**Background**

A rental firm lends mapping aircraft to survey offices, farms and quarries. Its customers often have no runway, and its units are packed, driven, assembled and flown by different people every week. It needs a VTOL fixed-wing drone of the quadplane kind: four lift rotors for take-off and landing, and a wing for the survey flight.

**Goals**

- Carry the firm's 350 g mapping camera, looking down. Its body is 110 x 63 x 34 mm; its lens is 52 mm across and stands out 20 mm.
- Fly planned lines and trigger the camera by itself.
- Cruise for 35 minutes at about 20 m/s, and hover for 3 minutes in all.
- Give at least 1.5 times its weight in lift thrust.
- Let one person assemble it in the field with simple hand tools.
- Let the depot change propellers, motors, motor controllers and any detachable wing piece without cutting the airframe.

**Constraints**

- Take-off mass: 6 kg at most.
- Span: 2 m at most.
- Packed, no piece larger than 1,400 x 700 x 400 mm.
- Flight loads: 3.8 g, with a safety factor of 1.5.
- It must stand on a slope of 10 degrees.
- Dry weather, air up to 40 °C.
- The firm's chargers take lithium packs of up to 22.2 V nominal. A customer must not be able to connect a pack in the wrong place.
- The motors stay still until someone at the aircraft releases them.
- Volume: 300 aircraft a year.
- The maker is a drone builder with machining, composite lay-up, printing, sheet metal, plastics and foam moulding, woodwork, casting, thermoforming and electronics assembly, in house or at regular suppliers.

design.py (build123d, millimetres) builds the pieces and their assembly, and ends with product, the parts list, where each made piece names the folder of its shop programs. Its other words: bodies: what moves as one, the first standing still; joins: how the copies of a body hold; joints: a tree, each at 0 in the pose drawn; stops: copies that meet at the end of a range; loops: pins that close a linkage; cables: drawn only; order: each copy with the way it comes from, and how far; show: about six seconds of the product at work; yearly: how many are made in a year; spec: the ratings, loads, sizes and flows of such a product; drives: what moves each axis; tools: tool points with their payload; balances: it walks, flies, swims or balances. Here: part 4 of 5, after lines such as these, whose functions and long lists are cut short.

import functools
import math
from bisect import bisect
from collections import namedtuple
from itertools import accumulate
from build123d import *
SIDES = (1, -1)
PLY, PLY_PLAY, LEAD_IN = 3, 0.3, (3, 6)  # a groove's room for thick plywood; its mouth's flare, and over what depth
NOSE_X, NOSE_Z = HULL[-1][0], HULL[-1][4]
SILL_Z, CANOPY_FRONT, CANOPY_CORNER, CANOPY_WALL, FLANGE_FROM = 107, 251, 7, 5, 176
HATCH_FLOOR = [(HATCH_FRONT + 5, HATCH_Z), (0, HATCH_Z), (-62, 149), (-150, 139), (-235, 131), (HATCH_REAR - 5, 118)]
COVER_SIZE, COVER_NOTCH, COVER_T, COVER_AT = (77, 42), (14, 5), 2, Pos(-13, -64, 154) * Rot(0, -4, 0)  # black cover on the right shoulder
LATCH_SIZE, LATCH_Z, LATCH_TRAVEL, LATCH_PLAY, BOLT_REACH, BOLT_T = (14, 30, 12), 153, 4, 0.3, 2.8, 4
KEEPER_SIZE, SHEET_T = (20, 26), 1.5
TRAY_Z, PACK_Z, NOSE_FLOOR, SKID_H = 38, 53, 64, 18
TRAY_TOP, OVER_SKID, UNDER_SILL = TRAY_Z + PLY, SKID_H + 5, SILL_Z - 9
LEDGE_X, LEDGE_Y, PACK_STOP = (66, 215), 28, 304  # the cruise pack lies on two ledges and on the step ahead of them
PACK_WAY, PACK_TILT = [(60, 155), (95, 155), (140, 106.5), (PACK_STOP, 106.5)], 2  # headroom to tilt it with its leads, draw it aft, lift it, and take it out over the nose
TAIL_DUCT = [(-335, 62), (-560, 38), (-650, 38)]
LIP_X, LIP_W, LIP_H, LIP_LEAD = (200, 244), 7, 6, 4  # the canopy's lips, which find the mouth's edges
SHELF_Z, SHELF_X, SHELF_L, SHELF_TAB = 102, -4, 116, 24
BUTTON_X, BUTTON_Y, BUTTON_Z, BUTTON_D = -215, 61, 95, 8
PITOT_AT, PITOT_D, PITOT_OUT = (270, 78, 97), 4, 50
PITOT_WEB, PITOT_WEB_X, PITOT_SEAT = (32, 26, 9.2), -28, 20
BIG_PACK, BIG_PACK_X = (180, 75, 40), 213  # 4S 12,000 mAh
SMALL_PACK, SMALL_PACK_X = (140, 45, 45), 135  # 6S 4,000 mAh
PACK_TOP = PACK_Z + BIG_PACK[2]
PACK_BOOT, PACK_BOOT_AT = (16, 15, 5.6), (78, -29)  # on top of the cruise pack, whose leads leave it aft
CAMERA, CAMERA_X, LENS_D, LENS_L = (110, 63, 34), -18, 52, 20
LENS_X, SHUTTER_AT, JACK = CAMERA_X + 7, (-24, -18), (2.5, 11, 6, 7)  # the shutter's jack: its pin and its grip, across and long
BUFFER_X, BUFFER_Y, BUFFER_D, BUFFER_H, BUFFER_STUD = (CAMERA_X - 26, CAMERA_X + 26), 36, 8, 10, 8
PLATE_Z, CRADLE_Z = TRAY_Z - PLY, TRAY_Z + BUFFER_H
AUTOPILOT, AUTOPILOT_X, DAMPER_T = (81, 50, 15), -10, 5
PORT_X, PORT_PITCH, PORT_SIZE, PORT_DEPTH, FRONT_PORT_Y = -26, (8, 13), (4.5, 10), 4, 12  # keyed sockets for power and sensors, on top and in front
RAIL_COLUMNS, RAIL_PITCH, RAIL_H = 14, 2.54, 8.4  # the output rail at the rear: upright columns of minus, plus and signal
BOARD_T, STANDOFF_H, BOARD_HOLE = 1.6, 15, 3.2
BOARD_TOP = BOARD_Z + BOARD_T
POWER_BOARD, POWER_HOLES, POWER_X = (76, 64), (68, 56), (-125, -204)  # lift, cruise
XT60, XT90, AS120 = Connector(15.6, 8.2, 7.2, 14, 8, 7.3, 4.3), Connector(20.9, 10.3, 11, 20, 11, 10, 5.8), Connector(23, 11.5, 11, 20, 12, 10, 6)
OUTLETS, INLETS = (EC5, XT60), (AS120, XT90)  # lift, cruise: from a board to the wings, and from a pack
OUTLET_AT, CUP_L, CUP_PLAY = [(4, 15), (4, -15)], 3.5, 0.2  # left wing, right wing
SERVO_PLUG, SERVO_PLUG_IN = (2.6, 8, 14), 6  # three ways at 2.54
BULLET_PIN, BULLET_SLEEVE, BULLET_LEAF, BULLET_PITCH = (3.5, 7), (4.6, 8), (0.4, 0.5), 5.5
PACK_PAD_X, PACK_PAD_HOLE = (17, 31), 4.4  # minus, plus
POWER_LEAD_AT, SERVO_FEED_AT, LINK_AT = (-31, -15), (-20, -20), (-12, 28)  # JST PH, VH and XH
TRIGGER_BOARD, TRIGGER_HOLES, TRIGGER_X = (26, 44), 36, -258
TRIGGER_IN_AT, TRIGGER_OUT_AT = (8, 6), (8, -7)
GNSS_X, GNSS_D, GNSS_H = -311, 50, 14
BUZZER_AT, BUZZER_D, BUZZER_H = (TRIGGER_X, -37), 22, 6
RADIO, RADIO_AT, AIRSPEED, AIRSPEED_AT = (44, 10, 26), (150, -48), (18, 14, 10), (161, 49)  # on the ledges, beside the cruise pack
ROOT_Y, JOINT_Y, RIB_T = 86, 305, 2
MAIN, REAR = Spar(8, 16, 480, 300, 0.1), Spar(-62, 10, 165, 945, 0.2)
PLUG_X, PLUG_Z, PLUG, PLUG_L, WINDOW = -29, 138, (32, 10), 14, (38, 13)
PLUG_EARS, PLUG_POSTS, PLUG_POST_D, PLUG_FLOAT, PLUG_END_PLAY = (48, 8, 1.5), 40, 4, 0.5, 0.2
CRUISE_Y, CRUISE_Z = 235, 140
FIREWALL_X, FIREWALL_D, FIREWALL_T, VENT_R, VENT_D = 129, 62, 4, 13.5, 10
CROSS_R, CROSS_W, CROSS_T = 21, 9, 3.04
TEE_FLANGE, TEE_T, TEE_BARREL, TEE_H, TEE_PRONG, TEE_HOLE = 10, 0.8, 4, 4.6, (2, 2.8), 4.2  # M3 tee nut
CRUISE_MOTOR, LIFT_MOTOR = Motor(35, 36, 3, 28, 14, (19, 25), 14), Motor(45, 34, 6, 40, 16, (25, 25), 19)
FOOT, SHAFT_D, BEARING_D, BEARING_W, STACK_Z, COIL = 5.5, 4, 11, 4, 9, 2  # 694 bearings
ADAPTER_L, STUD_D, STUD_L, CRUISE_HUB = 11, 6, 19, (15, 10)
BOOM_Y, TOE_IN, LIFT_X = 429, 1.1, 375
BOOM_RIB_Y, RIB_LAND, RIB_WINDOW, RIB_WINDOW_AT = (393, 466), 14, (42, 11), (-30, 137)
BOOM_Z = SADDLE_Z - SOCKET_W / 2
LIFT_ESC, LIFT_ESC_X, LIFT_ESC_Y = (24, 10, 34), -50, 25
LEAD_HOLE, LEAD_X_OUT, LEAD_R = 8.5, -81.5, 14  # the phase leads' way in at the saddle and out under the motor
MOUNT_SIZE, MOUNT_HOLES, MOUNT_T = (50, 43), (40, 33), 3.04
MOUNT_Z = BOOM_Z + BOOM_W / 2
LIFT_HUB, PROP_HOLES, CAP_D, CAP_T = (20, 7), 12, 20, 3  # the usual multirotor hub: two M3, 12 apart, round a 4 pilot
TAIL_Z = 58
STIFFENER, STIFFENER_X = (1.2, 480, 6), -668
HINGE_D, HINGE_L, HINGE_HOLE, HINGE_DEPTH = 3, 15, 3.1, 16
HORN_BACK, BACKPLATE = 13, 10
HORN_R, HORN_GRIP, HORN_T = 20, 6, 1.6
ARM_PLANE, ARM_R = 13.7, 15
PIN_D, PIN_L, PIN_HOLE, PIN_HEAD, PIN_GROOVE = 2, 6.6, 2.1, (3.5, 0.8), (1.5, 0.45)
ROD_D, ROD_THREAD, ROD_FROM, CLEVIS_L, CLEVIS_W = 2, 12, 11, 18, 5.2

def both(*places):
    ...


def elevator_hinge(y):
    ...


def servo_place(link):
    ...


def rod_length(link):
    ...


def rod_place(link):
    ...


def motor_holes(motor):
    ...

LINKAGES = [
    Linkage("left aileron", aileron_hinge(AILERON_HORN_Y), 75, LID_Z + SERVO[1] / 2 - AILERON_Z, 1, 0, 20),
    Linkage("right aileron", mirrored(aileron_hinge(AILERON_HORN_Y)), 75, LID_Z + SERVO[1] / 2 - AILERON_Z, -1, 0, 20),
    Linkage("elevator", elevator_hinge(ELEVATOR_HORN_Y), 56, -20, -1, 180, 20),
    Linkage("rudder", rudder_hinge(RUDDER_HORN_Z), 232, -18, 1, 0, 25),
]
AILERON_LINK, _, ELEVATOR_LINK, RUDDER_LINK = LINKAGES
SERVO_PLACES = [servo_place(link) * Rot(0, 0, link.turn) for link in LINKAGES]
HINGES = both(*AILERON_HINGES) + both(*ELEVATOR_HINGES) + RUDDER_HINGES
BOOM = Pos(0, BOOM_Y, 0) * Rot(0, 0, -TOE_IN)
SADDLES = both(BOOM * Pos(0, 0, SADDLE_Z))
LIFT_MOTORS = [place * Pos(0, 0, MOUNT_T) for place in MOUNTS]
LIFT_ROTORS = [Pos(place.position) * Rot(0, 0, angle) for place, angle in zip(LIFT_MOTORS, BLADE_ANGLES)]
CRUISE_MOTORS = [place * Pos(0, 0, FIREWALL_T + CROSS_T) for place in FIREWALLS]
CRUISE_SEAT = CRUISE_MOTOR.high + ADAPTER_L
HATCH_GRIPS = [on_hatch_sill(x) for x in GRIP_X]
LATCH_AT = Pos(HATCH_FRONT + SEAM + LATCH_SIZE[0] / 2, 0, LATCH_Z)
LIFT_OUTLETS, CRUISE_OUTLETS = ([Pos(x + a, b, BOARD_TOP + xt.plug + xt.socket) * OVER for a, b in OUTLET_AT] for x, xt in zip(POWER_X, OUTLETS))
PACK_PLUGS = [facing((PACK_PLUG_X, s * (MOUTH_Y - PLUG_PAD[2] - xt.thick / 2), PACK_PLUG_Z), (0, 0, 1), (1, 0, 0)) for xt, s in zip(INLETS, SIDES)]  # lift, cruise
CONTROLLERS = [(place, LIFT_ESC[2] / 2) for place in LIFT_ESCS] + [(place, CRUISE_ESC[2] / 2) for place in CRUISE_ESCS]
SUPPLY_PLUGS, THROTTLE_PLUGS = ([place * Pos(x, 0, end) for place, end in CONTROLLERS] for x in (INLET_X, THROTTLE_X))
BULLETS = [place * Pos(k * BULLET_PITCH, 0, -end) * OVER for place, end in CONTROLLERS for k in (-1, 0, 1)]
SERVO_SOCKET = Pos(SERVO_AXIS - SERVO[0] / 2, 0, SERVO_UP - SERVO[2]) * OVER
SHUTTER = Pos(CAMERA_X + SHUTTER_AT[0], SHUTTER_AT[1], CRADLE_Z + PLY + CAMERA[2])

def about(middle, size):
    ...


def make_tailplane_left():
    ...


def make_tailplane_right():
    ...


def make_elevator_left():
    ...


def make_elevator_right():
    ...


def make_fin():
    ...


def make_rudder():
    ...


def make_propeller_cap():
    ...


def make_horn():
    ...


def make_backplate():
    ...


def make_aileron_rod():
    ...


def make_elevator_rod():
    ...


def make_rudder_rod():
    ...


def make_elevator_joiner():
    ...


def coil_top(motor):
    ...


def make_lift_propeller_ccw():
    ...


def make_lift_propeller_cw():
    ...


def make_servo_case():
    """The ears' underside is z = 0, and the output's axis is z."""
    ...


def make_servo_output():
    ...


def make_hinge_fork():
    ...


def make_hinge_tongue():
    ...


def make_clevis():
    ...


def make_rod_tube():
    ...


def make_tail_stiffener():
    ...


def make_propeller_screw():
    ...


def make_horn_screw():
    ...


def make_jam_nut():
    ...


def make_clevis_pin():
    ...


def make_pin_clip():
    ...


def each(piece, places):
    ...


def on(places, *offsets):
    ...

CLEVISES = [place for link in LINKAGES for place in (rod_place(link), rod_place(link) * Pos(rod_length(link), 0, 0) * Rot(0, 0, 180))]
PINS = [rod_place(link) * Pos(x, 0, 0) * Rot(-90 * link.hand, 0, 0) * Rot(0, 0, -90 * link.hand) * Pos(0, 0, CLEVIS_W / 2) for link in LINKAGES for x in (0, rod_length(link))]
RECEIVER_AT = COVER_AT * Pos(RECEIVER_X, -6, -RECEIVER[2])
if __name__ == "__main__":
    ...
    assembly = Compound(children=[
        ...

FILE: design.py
        *each(make_lift_propeller_cw(), on(LIFT_ROTORS[::3], Pos(0, 0, LIFT_MOTOR.high))),  # Lift propeller CW
        *each(make_lift_propeller_ccw(), on(LIFT_ROTORS[1:3], Pos(0, 0, LIFT_MOTOR.high))),  # Lift propeller CCW
        *each(make_propeller_cap(), on(LIFT_ROTORS, Pos(0, 0, LIFT_MOTOR.high + LIFT_HUB[1]))),  # Propeller cap
        *each(make_propeller_screw(), on(LIFT_ROTORS, *[Pos(s * PROP_HOLES / 2, 0, LIFT_MOTOR.high + LIFT_HUB[1] + CAP_T) for s in SIDES])),  # Propeller screw
        Location() * make_tailplane_left(),  # Tailplane left-1
        Location() * make_tailplane_right(),  # Tailplane right-1
        Pos(STIFFENER_X, 0, TAIL_Z) * make_tail_stiffener(),  # Tail stiffener-1
        Location() * make_elevator_left(),  # Elevator left-1
        Location() * make_elevator_right(),  # Elevator right-1
        elevator_hinge(0) * make_elevator_joiner(),  # Elevator joiner-1
        Location() * make_fin(),  # Fin-1
        Location() * make_rudder(),  # Rudder-1
        *each(make_hinge_fork(), HINGES),  # Hinge fork
        *each(make_hinge_tongue(), HINGES),  # Hinge tongue
        *each(make_servo_case(), SERVO_PLACES),  # Servo case
        *each(make_servo_output(), [servo_place(link) * Rot(0, 0, 90 - 90 * link.hand) for link in LINKAGES]),  # Servo output
        *each(make_horn(), [link.frame for link in LINKAGES]),  # Horn
        *each(make_backplate(), [link.frame * Pos(-HORN_BACK, 0, HORN_GRIP / 2) for link in LINKAGES]),  # Backplate
        *each(make_horn_screw(), [link.frame * Pos(-HORN_BACK, 0, HORN_GRIP / 2 + SHEET_T) for link in LINKAGES]),  # Horn screw
        *each(make_aileron_rod(), map(rod_place, LINKAGES[:2])),  # Aileron rod
        rod_place(ELEVATOR_LINK) * make_elevator_rod(),  # Elevator rod-1
        rod_place(RUDDER_LINK) * make_rudder_rod(),  # Rudder rod-1
        rod_place(RUDDER_LINK) * Pos(rod_length(RUDDER_LINK) / 2, 0, 0) * make_rod_tube(),  # Rod tube-1
        *each(make_clevis(), CLEVISES),  # Clevis
        *each(make_jam_nut(), on(CLEVISES, Pos(CLEVIS_L, 0, 0) * Rot(0, 90, 0))),  # Jam nut
        *each(make_clevis_pin(), PINS),  # Clevis pin
        *each(make_pin_clip(), on(PINS, Pos(0, 0, -CLEVIS_W - PIN_GROOVE[1]))),  # Pin clip
    ])


# ---------------------------------------------------------------- Names of copies
def copies(name, count, k=0):
    """The k-th set of so many copies of a piece."""
    return [f"{name}-{k * count + i + 1}" for i in range(count)]


def one(name, k):
    return f"{name}-{k + 1}"


def handed(name, k):
    return f"{name} {HANDS[k]}-1"


def motor_unit(kind, k):
    return [one(f"{kind} motor {part}", k) for part in ("base", "stator", "windings", "bell", "shaft")] + copies(f"{kind} motor bearing", 2, k)


def point(place, *offset):
    return list((place * Pos(*offset or (0, 0, 0))).position)


def way(place, *offset):
    return list((place * Pos(*offset)).position - place.position)


HANDS = ("left", "right")
HALVES, HATCH_TAPES, BOARDS = ["Fuselage left-1", "Fuselage right-1"], ["Hatch tape left-1", "Hatch tape right-1"], ["Power board-1", "Cruise board-1"]
LIFT_NAMES = ["lift front left", "lift rear left", "lift front right", "lift rear right"]
LIFT_PROPS, LIFT_TURNS = ["Lift propeller CW-1", "Lift propeller CCW-1", "Lift propeller CCW-2", "Lift propeller CW-2"], (-1, 1, 1, -1)
SURFACES = ["Aileron left-1", "Aileron right-1", "Elevator right-1", "Rudder-1"]
PACK_PAIRS = [("AS120 socket-1", "AS120 plug-1"), ("XT90 socket-1", "XT90 plug-1")]  # lift, cruise
OUTLET_NAMES, CONTROLLER_NAMES = ("EC5", "XT60"), copies("Lift controller", 4) + copies("Cruise controller", 2)
RODS = ["Aileron rod-1", "Aileron rod-2", "Elevator rod-1", "Rudder rod-1"]
HINGED = [("Outer panel left-1", "Aileron left-1")] * 3 + [("Outer panel right-1", "Aileron right-1")] * 3 + [("Tailplane left-1", "Elevator left-1")] * 2 + [("Tailplane right-1", "Elevator right-1")] * 2 + [("Fin-1", "Rudder-1")] * 3
UP, DOWN, FORE, AFT, LEFT, RIGHT = [0, 0, 1], [0, 0, -1], [1, 0, 0], [-1, 0, 0], [0, 1, 0], [0, -1, 0]


def controller_plugs(k):
    """The supply and throttle plugs of the k-th controller, and its three phase plugs."""
    return [one("XT60 plug", k + 2), one("Servo plug", k)], copies("Bullet plug", 3, k)


def servo_plug(k):
    return one("Servo plug", len(CONTROLLERS) + k)


def hinges_of(surface, half):
    return [one(f"Hinge {half}", k) for k, pair in enumerate(HINGED) if pair[1] == surface]


# ---------------------------------------------------------------- Pieces
def made(folder, material, finish):
    return {"folder": folder, "material": material, "finish": finish}


def bought(name, material, finish, grams, **more):
    return {"bought": name, "material": material, "finish": finish, "grams": grams, **more}


def standard(name, finish="stainless steel"):
    return {"bought": name, "finish": finish}


def thread(male, d, pitch, start, end):
    return {"male": male, "d": d, "pitch": pitch, "from": list(start), "to": list(end)}


def motor_pieces(kind, name, motor, grams, bell_finish, bell_threads, shaft_threads):
    feet = [thread(False, 3, 0.5, (x, y, 0), (x, y, FOOT)) for x, y in motor_holes(motor)]
    parts = [("base", "aluminium", "black anodised", feet), ("stator", "silicon steel", "dark green paint", []), ("windings", "copper", "copper", []),
             ("bearing", "bearing steel", "steel", []), ("bell", "aluminium and steel", bell_finish, bell_threads), ("shaft", "steel", "blackened steel", shaft_threads)]
    return {f"{kind} motor {part}": bought(name, material, finish, g, threads=threads) for (part, material, finish, threads), g in zip(parts, grams)}


WHITE, BLACK = "#f5f5f3 plastic", "#1c1d1f plastic"
SERVO_NAME, HINGE_NAME, LATCH_NAME = "hobby servo 17 g, metal gears, 0.3 N m, 5 V, with a socket for its lead", "pinned nylon hinge point 3 x 30", "sprung hatch latch 30 x 14"
FOAM_PIECES = ["Fuselage left", "Fuselage right", "Canopy", "Top hatch", "Belly hatch", "Pack chock", "Inner panel left", "Inner panel right", "Nacelle cover", "Inner lid", "Outer panel left", "Outer panel right", "Outer lid",
               "Aileron left", "Aileron right", "Tailplane left", "Tailplane right", "Elevator left", "Elevator right", "Fin", "Rudder", "Joiner stop"]
MADE = [
    (FOAM_PIECES, "foam", WHITE),
    (["Tray", "Former", "Doubler", "Shelf", "Cradle", "Camera plate", "Root rib", "Plug plate", "Boom rib", "Firewall"], "plywood", "plywood"),
    (["Pad"], "phenolic laminate", BLACK),
    (["Boom socket", "Spinner nut left", "Spinner nut right"], "aluminium 6061-T6", "black anodised"),
    (["Long sleeve", "Short sleeve", "Propeller cap"], "aluminium 6061-T6", "aluminium"),
    (["Saddle strap", "Cross mount", "Lock tongue", "Nut plate"], "aluminium 5052-H32", "aluminium"),
    (["Motor plate", "Saddle plate"], "aluminium 5052-H32", "black anodised"),
    (["Motor clamp", "Controller cover"], "PA6-GF30", BLACK),
    (["Horn"], "PA6", WHITE),
    (["Skid", "Backplate", "Keeper"], "ASA", WHITE),
    (["Pitot fairing", "Receiver cover"], "ASA", BLACK),
    (["Aileron rod", "Elevator rod", "Rudder rod"], "stainless steel 304", "stainless steel"),  # soft enough to take their threads
    (["Elevator joiner"], "spring steel", "steel"),  # hard-drawn music wire
    (["Power board", "Cruise board", "Trigger board"], "FR4", "green plastic"),
]
PIECES = {
    **{name: made(name.lower().replace(" ", "_"), material, finish) for names, material, finish in MADE for name in names},
    **motor_pieces("Lift", "brushless outrunner motor 4016, 410 KV, 22.2 V, 22 A continuous and 30 A peak, shaft 4", LIFT_MOTOR, (17.5, 64, 41, 1.7, 49, 3.9), "dark grey anodised",
                   [thread(False, 3, 0.5, (x, 0, LIFT_MOTOR.high), (x, 0, coil_top(LIFT_MOTOR) + 0.5)) for x in about(0, PROP_HOLES)], []),
    **motor_pieces("Cruise", "brushless outrunner motor 2814, 900 KV, 14.8 V 33 A, in pairs with right-hand and left-hand M6 propeller adapter", CRUISE_MOTOR, (11, 25, 22, 1.7, 38, 10), "black anodised",
                   [], [thread(True, STUD_D, 1, (0, 0, CRUISE_SEAT + STUD_L), (0, 0, CRUISE_SEAT + CRUISE_HUB[1] - 2))]),  # left-hand on the right wing
    "Lift propeller CW": bought("carbon propeller 15 x 5.5 in, clockwise", "carbon fibre", "#303236 plastic", 27),
    "Lift propeller CCW": bought("carbon propeller 15 x 5.5 in, anticlockwise", "carbon fibre", "#303236 plastic", 27),
    "Cruise propeller left": bought("propeller 9 x 6 in", "glass-filled nylon", "#6f716b plastic", 14),
    "Cruise propeller right": bought("propeller 9 x 6 in, reverse hand", "glass-filled nylon", "#6f716b plastic", 14),
    "Lift controller": bought("brushless speed controller 40 A, 6S, with XT60, servo and bullet sockets", "circuit board", BLACK, 20),
    "Heat pad": bought("soft thermal gap pad 30 x 20 x 1.5, 3 W/m K, adhesive on one side", "silicone rubber", "grey rubber", 2.5),
    "Cruise controller": bought("brushless speed controller 40 A, 4S, with XT60, servo and bullet sockets", "circuit board", BLACK, 26),
    "Servo case": bought(SERVO_NAME, "nylon", BLACK, 16),
    "Servo output": bought(SERVO_NAME, "nylon", WHITE, 1),
    "Hinge fork": bought(HINGE_NAME, "nylon", WHITE, 0.15),
    "Hinge tongue": bought(HINGE_NAME, "nylon", WHITE, 0.15),
    "Clevis": bought("nylon clevis M2", "nylon", WHITE, 0.3, threads=[thread(False, ROD_D, 0.4, (CLEVIS_L, 0, 0), (9, 0, 0))]),
    "Latch case": bought(LATCH_NAME, "nylon", WHITE, 3),
    "Latch bolt": bought(LATCH_NAME, "nylon", WHITE, 1),
    "Boom": bought("square carbon fibre tube 12.7 x 1 x 806, cut and drilled by its maker", "carbon fibre", BLACK, 56),
    "Centre spar": bought("roll-wrapped carbon fibre tube 16 x 14 x 609, 80% of its fibre lengthwise and the rest in hoop plies, 100 GPa and 600 MPa along it, bore 14 +0.05", "carbon fibre", BLACK, 44),
    "Main joiner": bought("roll-wrapped carbon fibre joiner tube 13.9 x 12 x 300, outside ground to 13.9 -0.05", "carbon fibre", BLACK, 18),
    "Rear joiner": bought("roll-wrapped carbon fibre joiner tube 7.8 x 6 x 945, outside ground to 7.8 -0.05", "carbon fibre", BLACK, 28),
    "Main spar": bought("roll-wrapped carbon fibre tube 16 x 14 x 480, bore 14 +0.05", "carbon fibre", BLACK, 35),
    "Rear spar": bought("roll-wrapped carbon fibre tube 10 x 8 x 165, bore 8 +0.05", "carbon fibre", BLACK, 7),
    "Rod tube": bought("pultruded glass fibre tube 4 x 2.1 x 184", "glass fibre", WHITE, 3.2),
    "Tail stiffener": bought("carbon fibre strip 6 x 1.2 x 480", "carbon fibre", BLACK, 5),
    **{f"Joint tape {hand}": bought("self-adhesive cloth tape 80 wide", "fabric", "#efeee6 plastic", 9, flexible=True) for hand in HANDS},
    **{f"Hatch tape {hand}": bought("self-adhesive cloth tape 25 wide", "fabric", "#efeee6 plastic", 0.3, flexible=True) for hand in HANDS},
    "Pack strap": bought("hook-and-loop strap 16 x 400", "webbing", BLACK, 4, flexible=True),
    "Plug pad": bought("self-adhesive hook-and-loop patch 20 x 12", "fabric", BLACK, 0.2),
    "Camera strap": bought("hook-and-loop strap 16 x 250", "webbing", BLACK, 3, flexible=True),
    "Boom plug": bought("ribbed tube end plug for 1/2 in square tube", "LDPE", BLACK, 1),
    **{f"{name} bush": bought("nylon cable bush for an 8.5 hole, 4 long", "nylon", BLACK, 0.1) for name in ("Socket", "Motor")},
    **{f"Wing {half}": bought(f"blind-mate wing {half} for a floating mount, with two M3 brass posts, 2 x 60 A and 6 signal contacts", "nylon and brass", BLACK, grams,
                              threads=[thread(False, 3, 0.5, (x, 0, RIB_T + PLY + PLUG_END_PLAY), (x, 0, RIB_T - PLUG_EARS[2])) for x in about(0, PLUG_POSTS)]) for half, grams in (("socket", 8), ("plug", 9))},
    "XT60 socket": bought("XT60 connector, shrouded pins, 60 A", "nylon and brass", "yellow plastic", 3),
    "XT60 plug": bought("XT60 connector, recessed contacts, 60 A", "nylon and brass", "yellow plastic", 3),
    "XT90 socket": bought("XT90 connector, shrouded pins, 90 A", "nylon and brass", "yellow plastic", 7),
    "XT90 plug": bought("XT90 connector, recessed contacts, 90 A", "nylon and brass", "yellow plastic", 7),
    "EC5 socket": bought("EC5 connector, shrouded pins, 60 A", "nylon and brass", "#2a4f9c plastic", 7),
    "EC5 plug": bought("EC5 connector, recessed contacts, 60 A", "nylon and brass", "#2a4f9c plastic", 7),
    "AS120 socket": bought("AS120 connector, shrouded pins, 120 A", "nylon and brass", BLACK, 9),
    "AS120 plug": bought("AS120 anti-spark connector, recessed contacts, 120 A", "nylon and brass", BLACK, 10),
    "Servo plug": bought("keyed servo plug, three ways at 2.54", "nylon and brass", BLACK, 0.3),
    "Bullet plug": bought("sleeved bullet plug 3.5 mm, 40 A", "brass", BLACK, 0.7),
    "Shutter plug": bought("jack plug 2.5 mm", "nylon and brass", BLACK, 1),
    "Cruise pack": bought("lithium polymer battery pack 4S 14.8 V 12000 mAh, leads out at the top, with balance lead", "lithium polymer", "#2a4f9c plastic", 1050),
    "Lift pack": bought("lithium polymer battery pack 6S 22.2 V 4000 mAh 45C, with balance lead", "lithium polymer", "#2a4f9c plastic", 600),
    "Camera": bought("mapping camera 24 MP with wide lens and its own cell", "plastic", BLACK, 350),
    "Autopilot": bought("autopilot with gyros and barometer, 14 outputs, two power inputs, 5 V 2.5 W", "circuit board", "dark grey plastic", 38),
    "Autopilot pad": bought("self-adhesive damping foam pad 5 mm", "foam", "grey plastic", 2),
    "Satellite receiver": bought("GNSS receiver with compass, 5 V 0.3 W", "plastic", BLACK, 30),
    "Telemetry radio": bought("telemetry radio 900 MHz, 5 V 1 W", "circuit board", "dark grey plastic", 15),
    "Receiver": bought("radio control receiver 2.4 GHz, 5 V 0.3 W", "circuit board", "dark grey plastic", 5),
    "Airspeed sensor": bought("digital airspeed sensor, 5 V 0.02 W", "circuit board", "green plastic", 4),
    "Buzzer": bought("piezo buzzer 5 V", "plastic", BLACK, 3),
    "Safety button": bought("lit safety push button 8 mm", "plastic", "red plastic", 3),
    "Aerial socket": bought("SMA bulkhead socket", "brass", "brass", 4),
    "Pitot probe": bought("pitot-static tube 4 mm", "aluminium", "black anodised", 2),
    **{name: bought("neodymium block magnet 10 x 5 x 3", "neodymium", "nickel", 1.1) for name in ("Sill magnet", "Canopy magnet", "Lid magnet", "Cover magnet")},
    **{f"{side} tape": bought(f"self-adhesive {side.lower()} tape 25 x 6", "fabric", WHITE, 0.1) for side in ("Hook", "Loop")},
    "Buffer": bought("rubber buffer mount 8 x 10 M3, two studs", "rubber", "black rubber", 2,
                     threads=[thread(True, 3, 0.5, (0, 0, 0), (0, 0, -BUFFER_STUD)), thread(True, 3, 0.5, (0, 0, BUFFER_H), (0, 0, BUFFER_H + BUFFER_STUD))]),
    "Standoff": bought("hexagon standoff M3 x 15, female-female, 5.5 across flats, nylon", "nylon", BLACK, 0.4, threads=[thread(False, 3, 0.5, (0, 0, 0), (0, 0, STANDOFF_H))]),
    "Long bolt": standard("ISO7380 M4x40"),
    "Short bolt": standard("ISO7380 M4x30"),
    "Lock screw": standard("ISO7380 M4x8"),  # with a nylon locking patch
    "Clinch nut": standard("CLINCH M4"),
    "Cover stud": standard("STUD M3x10"),
    "Saddle nut": standard("ISO10511 M4"),
    "Tray screw": standard("ISO7380 M3x10"),
    "Board screw": standard("ISO7380 M3x8"),
    **{f"{name} screw": bought(f"flanged button head screw M3 x {length} with a locking patch", "stainless steel", "stainless steel", grams, threads=[thread(True, 3, 0.5, (0, 0, -length), (0, 0, 0))])
       for name, length, grams in (("Camera", 10, 0.7), ("Plug", 4, 0.5))},
    "Dowel": bought("headed pin ISO 2341 A 3 x 6", "stainless steel", "stainless steel", 0.5),
    "Clamp screw": standard("ISO4762 M3x14"),  # tightened to 0.2 N m
    "Firewall screw": standard("ISO4762 M3x8"),
    "Tee nut": bought("tee nut M3 x 4.6, four prongs, steel", "mild steel", "zinc steel", 0.6, threads=[thread(False, 3, 0.5, (0, 0, TEE_T - TEE_H), (0, 0, TEE_T))]),
    **{name: standard("ISO10642 M3x8") for name in ("Lift motor screw", "Cruise motor screw")},
    "Propeller screw": standard("ISO10642 M3x16", "blackened steel"),
    "Horn screw": standard("TAPPING 2.2x13"),
    **{f"{name} nut": standard("ISO10511 M3") for name in ("Clamp", "Buffer", "Cover")},
    "Jam nut": standard("ISO4032 M2"),
    "Propeller washer": standard("ISO7089 M6", "blackened steel"),
    "Clevis pin": bought("headed clevis pin 2 x 6.6 with a groove", "stainless steel", "stainless steel", 0.2),
    "Pin clip": standard("DIN6799 1.5", "blackened steel"),
}


# ---------------------------------------------------------------- Bodies, joins and joints
def joined(kind, first, *others):
    return [[first, other, kind] for other in others]


BODIES = {"frame": HALVES, "canopy": ["Canopy-1", *copies("Canopy magnet", 2)], "hatch": ["Top hatch-1", "Keeper-1", *HATCH_TAPES, *copies("Loop tape", 4)], "latch": ["Latch bolt-1"]}
JOINTS = [
    {"name": "latch", "type": "slide", "on": "frame", "moves": "latch", "at": point(LATCH_AT, 0, 0, 5), "axis": FORE, "range": [0, LATCH_TRAVEL], "holds_by": ["Latch case-1", "Latch bolt-1"]},  # by its own spring
    {"name": "hatch", "type": "slide", "on": "frame", "moves": "hatch", "at": [HATCH_FLOOR[3][0], 0, HATCH_FLOOR[3][1]], "axis": UP, "range": [0, 60], "loose": True, "after": {"latch": LATCH_TRAVEL}},  # peeled off its hook tape by the pull tabs
    {"name": "canopy", "type": "slide", "on": "frame", "moves": "canopy", "at": [FLANGE_FROM, 0, SILL_Z], "axis": UP, "range": [0, 70], "loose": True},  # held by two pairs of magnets
]
DRIVES, LOOPS = [], []
JOINS = [
    *joined("glue", HALVES[0], HALVES[1], "Pitot fairing-1", "Safety button-1", "Servo case-4"),
    ["Servo case-3", HALVES[1], "glue"],
    *[join for k, half in enumerate(HALVES) for join in joined("glue", half, "Tray-1", *copies("Former", 2), one("Doubler", k), *copies("Skid", 2), "Latch case-1", "Aerial socket-1",
                                                               one("Sill magnet", k), *copies("Hook tape", 2, k), "Centre spar-1", handed("Inner panel", k), handed("Tailplane", k), "Fin-1")],
    *[join for former in copies("Former", 2) for join in joined("glue", former, "Tray-1", *copies("Doubler", 2))],
    *[join for doubler in copies("Doubler", 2) for join in joined("glue", doubler, "Shelf-1", "Centre spar-1")],
    ["Pitot probe-1", "Pitot fairing-1", "glue"], *joined("glue", "Tail stiffener-1", "Tailplane left-1", "Tailplane right-1"), ["Tailplane left-1", "Tailplane right-1", "glue"],
    *joined("glue", "Canopy-1", *copies("Canopy magnet", 2)), *joined("glue", "Tray-1", *copies("Tee nut", 2, 4)), ["Belly hatch-1", "Camera plate-1", "glue"],
    *joined("glue", "Top hatch-1", "Keeper-1", *HATCH_TAPES, *copies("Loop tape", 4)),
    *joined("glue", "Elevator joiner-1", "Elevator left-1", "Elevator right-1"), ["Rod tube-1", "Rudder rod-1", "glue"],
    *[join for k, (fixed, moving) in enumerate(HINGED) for join in ([one("Hinge fork", k), fixed, "glue"], [one("Hinge tongue", k), moving, "glue"])],
    *[join for k, surface in enumerate(SURFACES) for join in joined("glue", surface, one("Horn", k), one("Backplate", k))],
    *[[one("Motor bush", k), one("Motor plate", k), "glue"] for k in range(4)],
    *[join for board, name in zip(BOARDS, OUTLET_NAMES) for join in joined("solder", board, *copies(f"{name} plug", 2))],
    # Double-sided tape, which peels for a change
    *joined("glue", "Autopilot pad-1", "Shelf-1", "Autopilot-1"), *joined("glue", "Tray-1", "Satellite receiver-1", "Buzzer-1"), *joined("glue", "Receiver cover-1", "Receiver-1", HALVES[1]),
    ["Telemetry radio-1", HALVES[1], "glue"], ["Airspeed sensor-1", HALVES[0], "glue"],
    *[[one("Cruise controller", k), one("Inner lid", k), "glue"] for k in range(2)],
    # Hook-and-loop straps, tacked to the plywood and drawn tight round their load
    *[join for band in copies("Pack strap", 2) for join in joined("glue", band, "Tray-1") + joined("tie", band, "Cruise pack-1", "Pack chock-1", "Lift pack-1")],
    *[join for band in copies("Camera strap", 2) for join in joined("glue", band, "Cradle-1") + joined("tie", band, "Camera-1")],
    *[join for k, (socket, _) in enumerate(PACK_PAIRS) for join in joined("glue", one("Plug pad", k), socket, HALVES[k])],  # hook and loop, which peels
    # Plugs hold by their sprung contacts
    *[[one(f"{name} plug", k), one(f"{name} socket", k), "press"] for name in OUTLET_NAMES for k in range(2)], *[[plug, socket, "press"] for socket, plug in PACK_PAIRS],
    *[[plug, unit, "press"] for k, unit in enumerate(CONTROLLER_NAMES) for end in controller_plugs(k) for plug in end],
    *[[servo_plug(k), one("Servo case", k), "press"] for k in range(4)], ["Shutter plug-1", "Camera-1", "press"],
    # Removable thread-locker
    *[join for k in range(4) for join in joined("glue", one("Lift motor base", k), *copies("Lift motor screw", 4, k)) + joined("glue", one("Lift motor bell", k), *copies("Propeller screw", 2, k))],
    *[join for k in range(2) for join in joined("glue", one("Cruise motor base", k), *copies("Cruise motor screw", 4, k))],
    *[[one("Firewall screw", k), one("Tee nut", k), "glue"] for k in range(8)],
]
for k, hand in enumerate(HANDS):
    (inner_rib, outer_rib), (inner_plate, outer_plate) = copies("Root rib", 2, k), copies("Plug plate", 2, k)
    JOINS += [
        *joined("glue", handed("Inner panel", k), "Centre spar-1", one("Inner lid", k), one("Firewall", k), inner_rib, inner_plate, handed("Joint tape", k), *copies("Lid magnet", 2, k)),
        *joined("glue", one("Nacelle cover", k), *copies("Cover magnet", 2, k)), *[[a, b, "magnet"] for a, b in zip(copies("Cover magnet", 2, k), copies("Lid magnet", 2, k))],
        *joined("glue", "Centre spar-1", inner_rib, copies("Joiner stop", 2, k)[1]), *joined("glue", one("Main spar", k), outer_rib, copies("Joiner stop", 2, k)[0]),
        *[join for rib in copies("Boom rib", 2, k) for join in joined("glue", rib, one("Main spar", k), one("Rear spar", k), handed("Outer panel", k))],
        *joined("glue", handed("Outer panel", k), one("Main spar", k), one("Rear spar", k), one("Outer lid", k), one("Lock tongue", k), outer_rib, outer_plate, one("Servo case", k), handed("Joint tape", k),
                *copies("Long sleeve", 2, k), *copies("Short sleeve", 2, k), *copies("Pad", 4, k)),
        *joined("glue", one("Firewall", k), *copies("Tee nut", 4, k)), [inner_rib, inner_plate, "glue"], [outer_rib, outer_plate, "glue"], [one("Clinch nut", k), one("Nut plate", k), "press"],
        *joined("glue", one("Boom socket", k), one("Boom", k), one("Saddle plate", k), *copies("Saddle strap", 2, k), *copies("Socket bush", 2, k)),  # one unit, which is unplugged and comes off the wing on four nuts
        *joined("glue", one("Saddle plate", k), *copies("Dowel", 2, k), *copies("Heat pad", 2, k)), *joined("press", one("Saddle plate", k), *copies("Cover stud", 4, k)),
        *joined("press", one("Boom", k), *copies("Boom plug", 2, k)),
    ]
    name = f"cruise {hand}"
    BODIES[name] = [one("Cruise motor bell", k), one("Cruise motor shaft", k), handed("Cruise propeller", k), one("Propeller washer", k), handed("Spinner nut", k)]
    JOINTS.append({"name": name, "type": "hinge", "on": "frame", "moves": name, "at": point(CRUISE_MOTORS[k], 0, 0, STACK_Z), "axis": [SIDES[k], 0, 0]})
    DRIVES.append({"joint": name, "by": [one("Cruise motor stator", k), one("Cruise motor bell", k)], "rated": 0.25, "peak": 0.35, "speed": 66000})
for k, name in enumerate(LIFT_NAMES):
    BODIES[name] = [one("Lift motor bell", k), one("Lift motor shaft", k), LIFT_PROPS[k], one("Propeller cap", k), *copies("Propeller screw", 2, k)]
    JOINTS.append({"name": name, "type": "hinge", "on": "frame", "moves": name, "at": point(LIFT_MOTORS[k], 0, 0, STACK_Z), "axis": [0, 0, LIFT_TURNS[k]]})
    DRIVES.append({"joint": name, "by": [one("Lift motor stator", k), one("Lift motor bell", k)], "rated": 0.51, "peak": 0.7, "speed": 44400})  # 22 A and 30 A; the propeller takes 0.37 in hover and 0.64 at full speed
for k, link in enumerate(LINKAGES):
    arm, rod, axis = f"{link.name} servo", f"{link.name} rod", way(link.frame, 0, 1, 0)
    BODIES[link.name] = [SURFACES[k], one("Horn", k), one("Backplate", k), one("Horn screw", k), *hinges_of(SURFACES[k], "tongue")]
    BODIES[arm], BODIES[rod] = [one("Servo output", k)], [RODS[k], *copies("Clevis", 2, k), *copies("Jam nut", 2, k), *copies("Clevis pin", 2, k), *copies("Pin clip", 2, k)]
    JOINTS += [{"name": link.name, "type": "hinge", "on": "frame", "moves": link.name, "at": point(link.frame), "axis": axis, "range": [-link.throw, link.throw]},
               {"name": arm, "type": "hinge", "on": "frame", "moves": arm, "at": point(link.frame, link.servo_x, 0, link.servo_z), "axis": axis},  # uses 35 of the servo's 60 degrees each way
               {"name": rod, "type": "hinge", "on": arm, "moves": rod, "at": point(link.frame, link.servo_x, 0, link.servo_z - ARM_R), "axis": axis}]
    LOOPS.append({"between": [rod, link.name], "at": point(link.frame, 0, 0, -HORN_R), "axis": axis})
    DRIVES.append({"joint": link.name, "by": [one("Servo case", k), one("Servo output", k)], "rated": 0.13, "peak": 0.3 * HORN_R / ARM_R, "speed": 460 * ARM_R / HORN_R})
BODIES["rudder rod"] += ["Rod tube-1"]
BODIES["elevator"] += ["Elevator left-1", "Elevator joiner-1", *hinges_of("Elevator left-1", "tongue")]


# ---------------------------------------------------------------- Order of assembly
def put(names, source=None, travel=30, **more):
    return {"put": [names] if isinstance(names, str) else names, **({"from": source, "travel": travel} if source else {}), **more}


def group(name, steps, source=None, travel=30, **more):
    """Built aside, then put in as one."""
    return [{"group": name, "steps": steps}, put(f"@{name}", source, travel, **more)]


def surface_steps(surface, frame, horn=None):
    steps = [put(surface), *[put(list(pair), way(frame, 1, 0, 0), 20) for pair in zip(hinges_of(surface, "tongue"), hinges_of(surface, "fork"))]]
    if horn is not None:
        steps += [put(one("Horn", horn), way(frame, 0, 0, -1)), put(one("Backplate", horn), way(frame, 0, 0, 1)), put(one("Horn screw", horn), way(frame, 0, 0, 1))]
    return steps


def servo_steps(k, source, travel=40):
    """The servo is plugged to the lead that hangs from its well, and then pushed home."""
    return group(f"{LINKAGES[k].name} servo", [put([one("Servo case", k), one("Servo output", k)]), put(servo_plug(k), way(SERVO_PLACES[k], 0, 0, -1), 10)], source, travel)


def rod_steps(k):
    link = LINKAGES[k]
    tube = [put("Rod tube-1", way(rod_place(link), 1, 0, 0), rod_length(link))] if link is RUDDER_LINK else []
    rod = [put(RODS[k]), *tube, *[put(one(name, 2 * k + end), way(rod_place(link), 2 * end - 1, 0, 0), 12) for name in ("Jam nut", "Clevis") for end in range(2)]]
    return [*group(f"{link.name} pushrod", rod, way(link.frame, 0, 0, -1), 15), put(copies("Clevis pin", 2, k), way(link.frame, 0, link.hand, 0), 9),
            put(copies("Pin clip", 2, k), way(rod_place(link), 0, 0, -1), 5)]


def frame_steps():
    return [
        put("Tray-1"), put(copies("Tee nut", 2, 4), UP), put(copies("Former", 2), DOWN, 110),
        *group("wing box", [put("Shelf-1"), put("Doubler-1", LEFT), put("Doubler-2", RIGHT), put("Autopilot pad-1", UP), put("Autopilot-1", UP)], UP, 60),
        put(copies("Standoff", 10), UP), put(copies("Tray screw", 10), DOWN),
        *[step for board, name in zip(BOARDS, OUTLET_NAMES) for step in group(f"board with {name} outlets", [put(board), put(copies(f"{name} plug", 2), UP)], UP)],
        put("Trigger board-1", UP), put(copies("Board screw", 10), UP), put(["Satellite receiver-1", "Buzzer-1"], UP),
        put(copies("Pack strap", 2), in_place="threaded"),  # while the tray is in the open; they stay in it, and open on top
    ]


def camera_steps():
    return [
        put("Camera plate-1"), put(copies("Buffer", 4), UP), put(copies("Buffer nut", 4), DOWN), put("Belly hatch-1", DOWN), put("Cradle-1", UP), put(copies("Buffer nut", 4, 1), UP),
        put("Camera-1", UP), put(copies("Camera strap", 2), in_place="threaded"), put("Shutter plug-1", UP),
    ]


def root_rib_steps(k, outer):
    """On the bench: the connector half goes through rib and plate from the joint's side, and its screws go in from behind."""
    back, half = [0, SIDES[k] * (2 * outer - 1), 0], one(("Wing socket", "Wing plug")[outer], k)
    return [put(copies("Root rib", 2, k)[outer]), put(copies("Plug plate", 2, k)[outer], back), put(half, [-v for v in back]), put(copies("Plug screw", 2, 2 * outer + k), back)]


def inner_panel_steps(k):
    out, hand = [0, SIDES[k], 0], HANDS[k]
    drive = [put(one("Cross mount", k)), put(motor_unit("Cruise", k), FORE), put(copies("Cruise motor screw", 4, k), AFT)]
    return [
        put(handed("Inner panel", k)),
        *group(f"{hand} firewall", [put(one("Firewall", k)), put(copies("Tee nut", 4, k), AFT)], DOWN, 70),
        *group(f"{hand} inner rib", root_rib_steps(k, 0), out), *group(f"{hand} nut plate", [put(one("Nut plate", k)), put(one("Clinch nut", k), DOWN)], DOWN),
        put(one("Inner lid", k), DOWN), put(copies("Lid magnet", 2, k), DOWN), put(one("Cruise controller", k), DOWN),
        *group(f"{hand} cruise drive", drive, FORE, 40), put(copies("Firewall screw", 4, k), FORE, 45),
        *[put(plugs, source, 10) for plugs, source in zip(controller_plugs(4 + k), (AFT, FORE))],
    ]

def boom_steps(k):
    """On the bench. Two headed dowels set plate, socket and boom while the epoxy is wet; the phase leads are drawn through on a cord before the boom's ends are plugged."""
    boom = both(BOOM)[k]
    steps = [put(one("Boom socket", k)), put(one("Boom", k), way(boom, 1, 0, 0), 530), *group(f"{HANDS[k]} saddle plate", [put(one("Saddle plate", k)), put(copies("Cover stud", 4, k), UP)], UP),
             put(copies("Dowel", 2, k), UP), put(copies("Saddle strap", 2, k), DOWN), put(copies("Heat pad", 2, k), DOWN)]
    for m, end in zip((2 * k, 2 * k + 1), SIDES):
        steps += [*group(f"{LIFT_NAMES[m]} motor", [put(one("Motor plate", m)), put(one("Motor bush", m), UP), put(motor_unit("Lift", m), UP), put(copies("Lift motor screw", 4, m), DOWN)], UP),
                  put(one("Motor clamp", m), DOWN), put(copies("Clamp nut", 4, m), DOWN), put(copies("Clamp screw", 4, m), UP, 45), put(one("Socket bush", m), way(boom, 0, end * SIDES[k], 0), 10),
                  put(one("Boom plug", m), way(boom, end, 0, 0))]
    return steps


def outer_panel_steps(k):
    hand, frame, inboard = HANDS[k], LINKAGES[k].frame, [0, -SIDES[k], 0]
    spars = [put(one("Main spar", k)), put(copies("Joiner stop", 2, k)[0], inboard, 175), put(copies("Boom rib", 2, k), inboard, 170), put(one("Rear spar", k), inboard, 170)]
    return [
        put(handed("Outer panel", k)), *group(f"{hand} spars and ribs", spars, DOWN), put(one("Lock tongue", k), DOWN),
        put(copies("Long sleeve", 2, k) + copies("Short sleeve", 2, k), UP, 40), put(copies("Pad", 4, k), UP),
        *group(f"{hand} outer rib", root_rib_steps(k, 1), inboard, 70),
        put(one("Outer lid", k), DOWN), *servo_steps(k, DOWN),
        *group(f"{hand} aileron with horn", surface_steps(SURFACES[k], frame, k), path=[way(frame, -HINGE_DEPTH, 0, 0), [-45, 0, 0]]),
        *rod_steps(k),
        put(copies("Long bolt", 2, k) + copies("Short bolt", 2, k), UP, 50), *group(f"{hand} boom", boom_steps(k), DOWN, 70), put(copies("Saddle nut", 4, k), DOWN),  # the bolts guide the boom
        put(copies("Lift controller", 2, k), DOWN),
        *[put([plug for m in (2 * k, 2 * k + 1) for plug in controller_plugs(m)[end]], way(SADDLES[k], SIDES[end], 0, 0), 8) for end in range(2)],
        put(one("Controller cover", k), DOWN), put(copies("Cover nut", 4, k), DOWN),
    ]


ORDER = [  # the leads of the tail servos and of the aerial are laid in the left half before it is closed; a shouldered rod sets each joiner stop from its spar's end
    put(HALVES[0]), *group("plywood frame", frame_steps(), RIGHT, 140), put("Aerial socket-1", RIGHT), put(HALVES[1], RIGHT, 90),
    put(copies("Skid", 2), DOWN), put(copies("Sill magnet", 2), UP, 70), *[put(one("Hook tape", k), way(place, 0, 0, 1)) for k, place in enumerate(both(*HATCH_GRIPS))],
    put("Telemetry radio-1", path=[[0, 1, 1], [0, 0, 90]]), put("Airspeed sensor-1", path=[[0, -3, 1], [0, 0, 90]]),
    *[put(one("Plug pad", k), source, 10) for k, source in enumerate((RIGHT, LEFT))], *[put(socket, UP, 60) for socket, _ in PACK_PAIRS],
    put(["Latch case-1", "Latch bolt-1"], UP), put("Safety button-1", LEFT),
    *group("pitot", [put("Pitot fairing-1"), put("Pitot probe-1", FORE)], LEFT, 40),
    *group("centre spar", [put("Centre spar-1"), put("Joiner stop-2", LEFT, 145), put("Joiner stop-4", RIGHT, 145)], LEFT, 400), put("Rear joiner-1", LEFT, 560),
    *group("receiver", [put("Receiver cover-1"), put("Receiver-1", DOWN)], way(COVER_AT, 0, 0, 1)),
    *[step for k in range(2) for step in group(f"{HANDS[k]} inner panel", inner_panel_steps(k), [0, SIDES[k], 0], 400)],
    *[step for k in range(2) for step in group(f"{HANDS[k]} nacelle cover", [put(one("Nacelle cover", k)), put(copies("Cover magnet", 2, k), UP)], DOWN, 50)],
    *servo_steps(2, RIGHT, 50), put("Elevator joiner-1", path=[[60, 0, 0], [0, 90, 0]]),
    *group("left tailplane", [put("Tailplane left-1"), put("Tail stiffener-1", DOWN)], LEFT, 300), put("Tailplane right-1", RIGHT, 260),
    *group("left elevator", surface_steps("Elevator left-1", ELEVATOR_LINK.frame), AFT, 40), *group("right elevator", surface_steps("Elevator right-1", ELEVATOR_LINK.frame, 2), AFT, 40), *rod_steps(2),
    put("Fin-1", UP, 70), *group("rudder with horn", surface_steps("Rudder-1", RUDDER_LINK.frame, 3), AFT, 70), *servo_steps(3, UP, 70), *rod_steps(3),
    put("Main joiner-1", LEFT, 140), put("Main joiner-2", RIGHT, 140),
    *[step for k in range(2) for step in group(f"{HANDS[k]} outer panel", outer_panel_steps(k), [0, SIDES[k], 0], 220)],
    put(copies("Lock screw", 2), UP, 40), put([handed("Joint tape", k) for k in range(2)], in_place="wound"),
    put([socket for name in OUTLET_NAMES for socket in copies(f"{name} socket", 2)], UP, 100),
    *group("camera on its plate", camera_steps(), DOWN, 100), put(copies("Camera screw", 2), DOWN, 40),
    put("Cruise pack-1", turn={"at": [BIG_PACK_X - BIG_PACK[0] / 2, 0, PACK_Z], "axis": RIGHT, "angle": PACK_TILT}, path=[[-58, 0, 0], [0, 0, 60], [34, 0, 1], [0, 0, 70]]),
    put("Pack chock-1", path=[[0, 0, 41], [40, 0, 0], [0, 0, 80]]), put("Lift pack-1", path=[[0, 0, 10], [30, 0, 0], [0, 0, 70]]),
    put([plug for _, plug in PACK_PAIRS], path=[[12, 0, 0], [0, 0, 30]]),
    *group("hatch", [put("Top hatch-1"), put("Keeper-1", DOWN), put(HATCH_TAPES, UP), *[put(one("Loop tape", k), way(place, 0, 0, -1)) for k, place in enumerate(both(*HATCH_GRIPS))]],
           UP, 60, aside={"Latch bolt-1": [BOLT_REACH, 0, 0]}),  # the keeper pushes the bolt back
    *group("canopy", [put("Canopy-1"), put(copies("Canopy magnet", 2), DOWN)], UP, 70),
    put([handed("Cruise propeller", k) for k in range(2)], FORE), put(copies("Propeller washer", 2), FORE), put([handed("Spinner nut", k) for k in range(2)], FORE),
    put(LIFT_PROPS, UP), put(copies("Propeller cap", 4), UP), put(copies("Propeller screw", 8), UP),
]


# ---------------------------------------------------------------- Harness
BEND = 3.15  # a bend's radius, in cable diameters
PACK_WIRE, WING_WIRE, BRANCH_WIRE, CRUISE_PHASE, LIFT_PHASE, FEED_WIRE, MULTICORE, SIGNAL, CORE, HOSE = 5, 4, 3.4, 2.4, 2, 1.8, 3, 2, 1.1, 2.2
PLUS, MINUS, SHEATH = "red rubber", "black rubber", "grey rubber"
PAIR, SERVO_LEAD = (MINUS, PLUS), (MINUS, PLUS, "white rubber")
ROOT_Z, DROP_Z, PACK_LANE, SIDE_LANE = 137, 111.5, (44, 91), (48.3, 80)
PORT_Z = SHELF_Z + PLY + DAMPER_T + AUTOPILOT[2] - PORT_DEPTH
RAIL_Z, OVER_JOINER = SHELF_Z + PLY + DAMPER_T + AUTOPILOT[2] / 2, 142
RAIL_X, FRONT_PORT_X = about(AUTOPILOT_X, AUTOPILOT[0] - 2 * PORT_DEPTH)
# The output rail's columns, counted from the right; a wing's lead takes three, for its aileron servo and two lift throttles
RAIL = {"right wing": 2, "right cruise": 4, "elevator": 5, "rudder": 6, "feed minus": 7, "feed plus": 8, "trigger": 10, "left cruise": 11, "left wing": 13}
SOCKET_END, PLUG_END = about(JOINT_Y, 2 * PLUG_L)


def lead(d, finish, *turns):
    """A cable on the airframe: straight runs from turn to turn, with an arc at each."""
    spots = [Vector(p) for p in turns]
    runs = [(b - a).normalized() for a, b in zip(spots, spots[1:])]
    through = [(spots[0], runs[0])]
    for spot, a, b in zip(spots[1:], runs, runs[1:]):
        half, radius = math.radians(a.get_angle(b)) / 2, BEND * d
        middle = [(spot + (b - a).normalized() * radius * (1 / math.cos(half) - 1), (a + b).normalized())] if half > 0.4 else []
        through += [(spot - a * radius * math.tan(half), a), *middle, (spot + b * radius * math.tan(half), b)]
    return {"d": d, "finish": finish, "through": [["frame", list(p), list(t)] for p, t in (*through, (spots[-1], runs[-1]))]}


def ribbon(finishes, side_by_side, *turns, first=None, last=None):
    """A flat lead, core by core. first, last: how the cores lie at its first three and last two points, if it twists."""
    lies = [first if first and k < 3 else last if last and k > len(turns) - 3 else side_by_side for k in range(len(turns))]
    return [lead(CORE, finish, *(Vector(p) + Vector(lie) * CORE * (k - (len(finishes) - 1) / 2) for p, lie in zip(turns, lies))) for k, finish in enumerate(finishes)]


def other_side(cable):
    return {**cable, "through": [[link, [p[0], -p[1], p[2]], [t[0], -t[1], t[2]]] for link, p, t in cable["through"]]}


def on_boom(*spots):
    return [point(BOOM, *spot) for spot in spots]


def xt_ends(place, xt, pole):
    """Where a wire enters a connector's socket and its plug; pole 1 is plus."""
    return [point(place, pole * xt.pitch / 2, 0, z) for z in (-CUP_L, xt.socket + xt.plug + CUP_L)]


def from_plug(place, x, end, run):
    """Where a wire leaves a plug, and the point so far on in line with it."""
    return [Vector(point(place, x, 0, z)) for z in (end, end + run)]


def from_supply_plug(place, pole, run):
    return from_plug(place, pole * XT60.pitch / 2, XT60.plug + CUP_L, run)


def from_servo_plug(place, run):
    return from_plug(place, 0, SERVO_PLUG[2] - SERVO_PLUG_IN, run)


def over(spot, z):
    return spot[0], spot[1], z


def rail_y(name):
    return (RAIL[name] - (RAIL_COLUMNS + 1) / 2) * RAIL_PITCH


def to_rail(name, *stations):
    """Forward through these x to its column of the autopilot's output rail."""
    return [(x, rail_y(name), RAIL_Z) for x in (*stations, RAIL_X)]


def to_port(lane, column, row):
    """Along a lane over the rear joiner, and down into one of the autopilot's top sockets."""
    x, y = PORT_X + column * PORT_PITCH[0], row * PORT_PITCH[1]
    return (-105, lane, 127), (-78, lane, OVER_JOINER), (-48, lane, OVER_JOINER + 1), (x, y, OVER_JOINER + 1), (x, y, PORT_Z)


def outer_panel_leads():
    """Each lift controller's phases, through the boom to its motor; its supply and throttle, and the aileron servo's lead, through the ribs to the wing plug."""
    cables, rib, bend = [], BOOM_RIB_Y[0], BEND * BRANCH_WIRE + 0.2
    for m, end in enumerate(SIDES):
        for k, bullet in zip((-1, 0, 1), BULLETS[3 * m:]):
            start, turn = from_plug(bullet, 0, BULLET_SLEEVE[1], LIFT_ESC_X - LIFT_ESC[2] / 2 - BULLET_SLEEVE[1] - LEAD_X_OUT)
            step = 2.1 * k
            riser, level = end * (LIFT_X - LEAD_R - step), BOOM_Z - 1.1 + step
            cables.append(lead(LIFT_PHASE, MINUS, start, turn + (0, 0, 1.4 * step + 1), *on_boom((LEAD_X_OUT, 0, level), (riser, 0, level), (riser, 0, MOUNT_Z + MOUNT_T + STACK_Z - COIL))))
        for pole, finish in zip(SIDES, (PLUS, MINUS)):
            start, turn = from_supply_plug(SUPPLY_PLUGS[m], pole, bend)
            top, rank = turn + (0, -end * (18, 13)[m], (18, 22)[m]), 3 - 2 * m - (pole != end)  # a loop over the boom, then a lane of its own
            lane = PLUG_X - 5.5 - 3.8 * rank
            cables.append(lead(BRANCH_WIRE, finish, start, turn, top, (lane, top.Y, top.Z), (lane, rib + 3, ROOT_Z), (lane, rib - 10, ROOT_Z), (lane + 6, PLUG_END + 20, PLUG_Z), (lane + 6, PLUG_END, PLUG_Z)))
        start, turn = from_servo_plug(THROTTLE_PLUGS[m], 8)
        lane = PLUG_X + 6 + 3 * m
        rise = [turn + (0, -6, 26), (lane, rib + 14, 145)] if end > 0 else [turn + (0, 12, 11), (lane, turn.Y + 12, PLUG_Z + 3)]
        cables.append(lead(SIGNAL, SHEATH, start, turn, *rise, (lane, rib - 10, PLUG_Z), (lane, PLUG_END, PLUG_Z)))
    lane, high = PLUG_X + 14, 147
    over_loops = [(lane, BOOM_RIB_Y[1] - 4, PLUG_Z), (lane, BOOM_RIB_Y[1] - 20, high), (lane, rib + 20, high), (lane, rib + 4, PLUG_Z)]
    return [*cables, *ribbon(SERVO_LEAD, UP, *from_servo_plug(SERVO_PLACES[0] * SERVO_SOCKET, 10), (lane, BOOM_RIB_Y[1] + 10, PLUG_Z), *over_loops, (lane, PLUG_END, PLUG_Z))]


def inner_panel_leads():
    """From the wing socket and the cruise controller through the root to the boards and the autopilot, and the cruise motor's phases."""
    def into_duct(start, turn):
        return start, turn, (turn.X, CRUISE_Y - 20, ROOT_Z)

    def to_board(x, lane, board, pole):
        pin, _ = xt_ends((LIFT_OUTLETS, CRUISE_OUTLETS)[board][0], OUTLETS[board], pole)
        return (x, lane, ROOT_Z), (x, lane, DROP_Z), (pin[0] + 32, lane, DROP_Z), over(pin, DROP_Z), pin

    def round_joiner(x, lane, turn, name):
        """Aft over the rear joiner, and forward under it into the output rail."""
        return (x, lane, ROOT_Z), (REAR.x + 4, lane, OVER_JOINER), (turn, lane, OVER_JOINER), *to_rail(name, turn)

    def phase(k):
        start, turn = from_plug(BULLETS[13 - k], 0, BULLET_SLEEVE[1], 20)
        y, z, coil_x = CRUISE_Y + 2.5 * k, CRUISE_Z - CRUISE_MOTOR.stator / 2 + 2.3, FIREWALL_X + FIREWALL_T + CROSS_T + STACK_Z - COIL
        return lead(CRUISE_PHASE, MINUS, start, turn, (FIREWALL_X - 20, y, z), (coil_x, y, z))

    plus, minus = (into_duct(*from_supply_plug(SUPPLY_PLUGS[4], pole, run)) for pole, run in zip(SIDES, (11, 15.5)))
    throttle = into_duct(*from_servo_plug(THROTTLE_PLUGS[4], 10))
    return [
        lead(WING_WIRE, PLUS, (-42, SOCKET_END, ROOT_Z), *to_board(-42, 28.5, 0, 1)),
        lead(WING_WIRE, MINUS, (-37.7, SOCKET_END, ROOT_Z), *to_board(-37.7, 33, 0, -1)),
        lead(MULTICORE, SHEATH, (-34, SOCKET_END, ROOT_Z), *round_joiner(-34, 22, -78, "left wing")),
        lead(SIGNAL, SHEATH, *throttle, *round_joiner(throttle[1].X, 18, -74, "left cruise")),
        lead(BRANCH_WIRE, PLUS, *plus, *to_board(plus[1].X, 37.8, 1, 1)),
        lead(BRANCH_WIRE, MINUS, *minus, *to_board(minus[1].X, 42, 1, -1)),
        *map(phase, (-1, 0, 1)),
    ]


def pack_leads():
    """Each pack's own leads, from the lift pack's front end and the cruise pack's boot to its plug; and from the socket along the wall, clear of the packs' way, to the board."""
    cables, (lane, height), bend = [], PACK_LANE, BEND * PACK_WIRE + 0.2
    lift_end, boot = SMALL_PACK_X + SMALL_PACK[0] / 2, BIG_PACK_X + PACK_BOOT_AT[0] - PACK_BOOT[0] / 2
    for place, xt, board_x, side in zip(PACK_PLUGS, INLETS, POWER_X, SIDES):
        for pole, finish, pad_x in zip(SIDES, (PLUS, MINUS), PACK_PAD_X[::-1]):
            socket, plug = xt_ends(place, xt, pole)
            (x, y, z), pad, level = socket, (board_x + pad_x, 0, BOARD_TOP), height + 3 * pole
            if side > 0:
                top = z + 3 - 2.5 * pole
                own = (lift_end, 4, top), (lift_end + bend, 4, top), (lift_end + bend + 2, 37, top), (plug[0] + 6, y, z)
            else:
                run, top = PACK_BOOT_AT[1] + 4 * pole, PACK_TOP + PACK_BOOT[2] / 2
                own = (boot, run, top), (CANOPY_FRONT, run, top), (222, 4 * pole - 37, z - 2 * pole - 5), (LIP_X[0] - 2, 0.5 * pole - 42, z - 1.5 * pole - 4), (plug[0] + 6, y, z)
            cables += [lead(PACK_WIRE, finish, *own, plug),
                       lead(PACK_WIRE, finish, socket, (x - 8, y, z), (x - 50, side * lane, level), (pad[0] + 32, side * lane, level), over(pad, level), pad)]
    return cables


def avionics_leads():
    (duct_front, duct_knee, _), (lane_y, lane_z) = TAIL_DUCT, SIDE_LANE
    (sensor_rear, sensor_front), sensor_z = about(AIRSPEED_AT[0], AIRSPEED[0]), PACK_Z + AIRSPEED[2] / 2
    (radio_rear, radio_front), radio_z = about(RADIO_AT[0], RADIO[0]), PACK_Z + RADIO[2] / 2
    trigger_in, trigger_out = ((TRIGGER_X + x, y, BOARD_TOP) for x, y in (TRIGGER_IN_AT, TRIGGER_OUT_AT))
    elevator_servo, rudder_servo = (from_servo_plug(place * SERVO_SOCKET, run) for place, run in zip(SERVO_PLACES[2:], (3.6, 8)))
    receiver, buzzer, shutter = point(RECEIVER_AT, -4, 0, 0), (BUZZER_AT[0], BUZZER_AT[1] + BUZZER_D / 3, TRAY_TOP + BUZZER_H), Vector(point(SHUTTER, 0, 0, JACK[3]))

    def on_board(k, spot, aside=(0, 0)):
        return POWER_X[k] + spot[0] + aside[0], spot[1] + aside[1], BOARD_TOP

    def power_lead(k):
        """To one of the autopilot's two power inputs."""
        start, lane = on_board(k, POWER_LEAD_AT), (-7, 0)[k]
        return lead(MULTICORE, SHEATH, start, over(start, 125), (start[0] + 40, lane, 126), *to_port(lane, -k, 0))

    def from_nose(side, *start):
        turns = (100, side * lane_y, lane_z), (58, side * lane_y, lane_z), (58, side * lane_y, 115), (42, side * 36, 115), (42, side * FRONT_PORT_Y, RAIL_Z), (FRONT_PORT_X, side * FRONT_PORT_Y, RAIL_Z)
        return lead(SIGNAL, SHEATH, *start, *turns)

    def hose(step):
        (x, y, z), port = Vector(PITOT_AT) + (0, 0, 1.2 * step), Vector(sensor_front, AIRSPEED_AT[1] - 2, sensor_z + 1.2 * step)
        return lead(HOSE, "clear", (x - PITOT_SEAT - 3, y, z), (x - 31, y, z), (x - 31, port.Y, z), (x - 44, port.Y, z - 10 + 0.6 * step), port + (12 - 0.6 * step, 0, 0), port)

    return [
        *map(power_lead, range(2)),
        *[lead(FEED_WIRE, finish, on_board(0, SERVO_FEED_AT, (0, 2 * pole)), over(on_board(0, SERVO_FEED_AT, (0, 2 * pole)), RAIL_Z + 4), (-112, rail_y(name), RAIL_Z + 4), *to_rail(name, -90))
          for pole, finish, name in zip(SIDES, (PLUS, MINUS), ("feed plus", "feed minus"))],
        *[lead(FEED_WIRE, finish, on_board(1, LINK_AT, (1.25 * pole, 0)), over(on_board(1, LINK_AT, (1.25 * pole, 0)), 76 - pole), over(on_board(0, LINK_AT, (-1.25 * pole, 0)), 76 - pole), on_board(0, LINK_AT, (-1.25 * pole, 0))) for pole, finish in zip(SIDES, PAIR)],
        *ribbon(SERVO_LEAD, LEFT, trigger_in, *to_rail("trigger", trigger_in[0], -110, -90), last=UP),
        *ribbon(PAIR, LEFT, trigger_out, over(trigger_out, 76), (trigger_out[0] + 8, -28, 76), (-95, -28, 76), (-78, -28, 96), (25, -28, 96), (25, SHUTTER_AT[1], 96), over(tuple(shutter), 96), shutter),  # with slack to lower the camera
        lead(SIGNAL, SHEATH, buzzer, over(buzzer, 112), (-230, -24, 122), (-140, -24, 127), *to_port(-PORT_PITCH[1], -1, -1)),
        lead(MULTICORE, SHEATH, (GNSS_X + 20, 15, TRAY_TOP + 5), (GNSS_X + 32, 15, TRAY_TOP + 5), (GNSS_X + 32, 7, 122), *to_port(7, 0, 1)),
        lead(SIGNAL, SHEATH, (BUTTON_X, BUTTON_Y - 16, BUTTON_Z), (BUTTON_X, BUTTON_Y - 28, BUTTON_Z), (BUTTON_X + 18, PORT_PITCH[1], 122), *to_port(PORT_PITCH[1], -1, 1)),
        *ribbon(SERVO_LEAD, LEFT, *elevator_servo, elevator_servo[1] + (35, 0, 0), (duct_knee[0], -2, duct_knee[1]), (duct_front[0], -2, duct_front[1]), (duct_front[0] + 40, -8, RAIL_Z), (-110, -8, RAIL_Z),
                *to_rail("elevator", -90), first=UP, last=UP),
        *ribbon(SERVO_LEAD, LEFT, *rudder_servo, (-440, 2, 51), (duct_front[0], 2, duct_front[1]), *to_rail("rudder", duct_front[0] + 40, -110, -90), last=UP),
        lead(1.6, SHEATH, receiver, over(receiver, 141), (receiver[0] + 4, -30, 141), (PORT_X + PORT_PITCH[0], -12, 141), (PORT_X + PORT_PITCH[0], 0, 141), (PORT_X + PORT_PITCH[0], 0, PORT_Z)),
        from_nose(-1, (radio_rear, RADIO_AT[1], radio_z), (radio_rear - 12, RADIO_AT[1], radio_z)),
        from_nose(1, (sensor_rear, AIRSPEED_AT[1], sensor_z), (sensor_rear - 12, AIRSPEED_AT[1], sensor_z)),
        lead(SIGNAL, MINUS, (radio_front, RADIO_AT[1], radio_z), (radio_front + 12, RADIO_AT[1], radio_z), (260, -43, NOSE_Z), (PACK_STOP + 3, -39.5, NOSE_Z), (350, 0, NOSE_Z), (NOSE_X - 16, 0, NOSE_Z)),
        *map(hose, SIDES),
    ]


WING_LEADS = outer_panel_leads() + inner_panel_leads()
CABLES = [*WING_LEADS, *map(other_side, WING_LEADS), *pack_leads(), *avionics_leads()]


def spin(lift, cruise):
    return {**{name: 360 * lift for name in LIFT_NAMES}, **{f"cruise {hand}": 360 * cruise for hand in HANDS}}


def steer(roll, pitch, yaw):
    """Positive: right wing down, nose up, nose right."""
    return {"left aileron": -roll, "right aileron": roll, "elevator": pitch, "rudder": yaw}


product = {
    "name": "VTOL fixed-wing quadplane drone",
    "yearly": 300,
    "pieces": PIECES,
    "bodies": BODIES,
    "joins": JOINS,
    "joints": JOINTS,
    "stops": [{"joint": "latch", "at": end, "between": ["Latch bolt-1", "Latch case-1"]} for end in (0, LATCH_TRAVEL)],
    "loops": LOOPS,
    "drives": DRIVES,
    "tools": [{"on": "Cradle-1", "at": [CAMERA_X, 0, CRADLE_Z + PLY], "payload_kg": 0.35}],
    "balances": True,
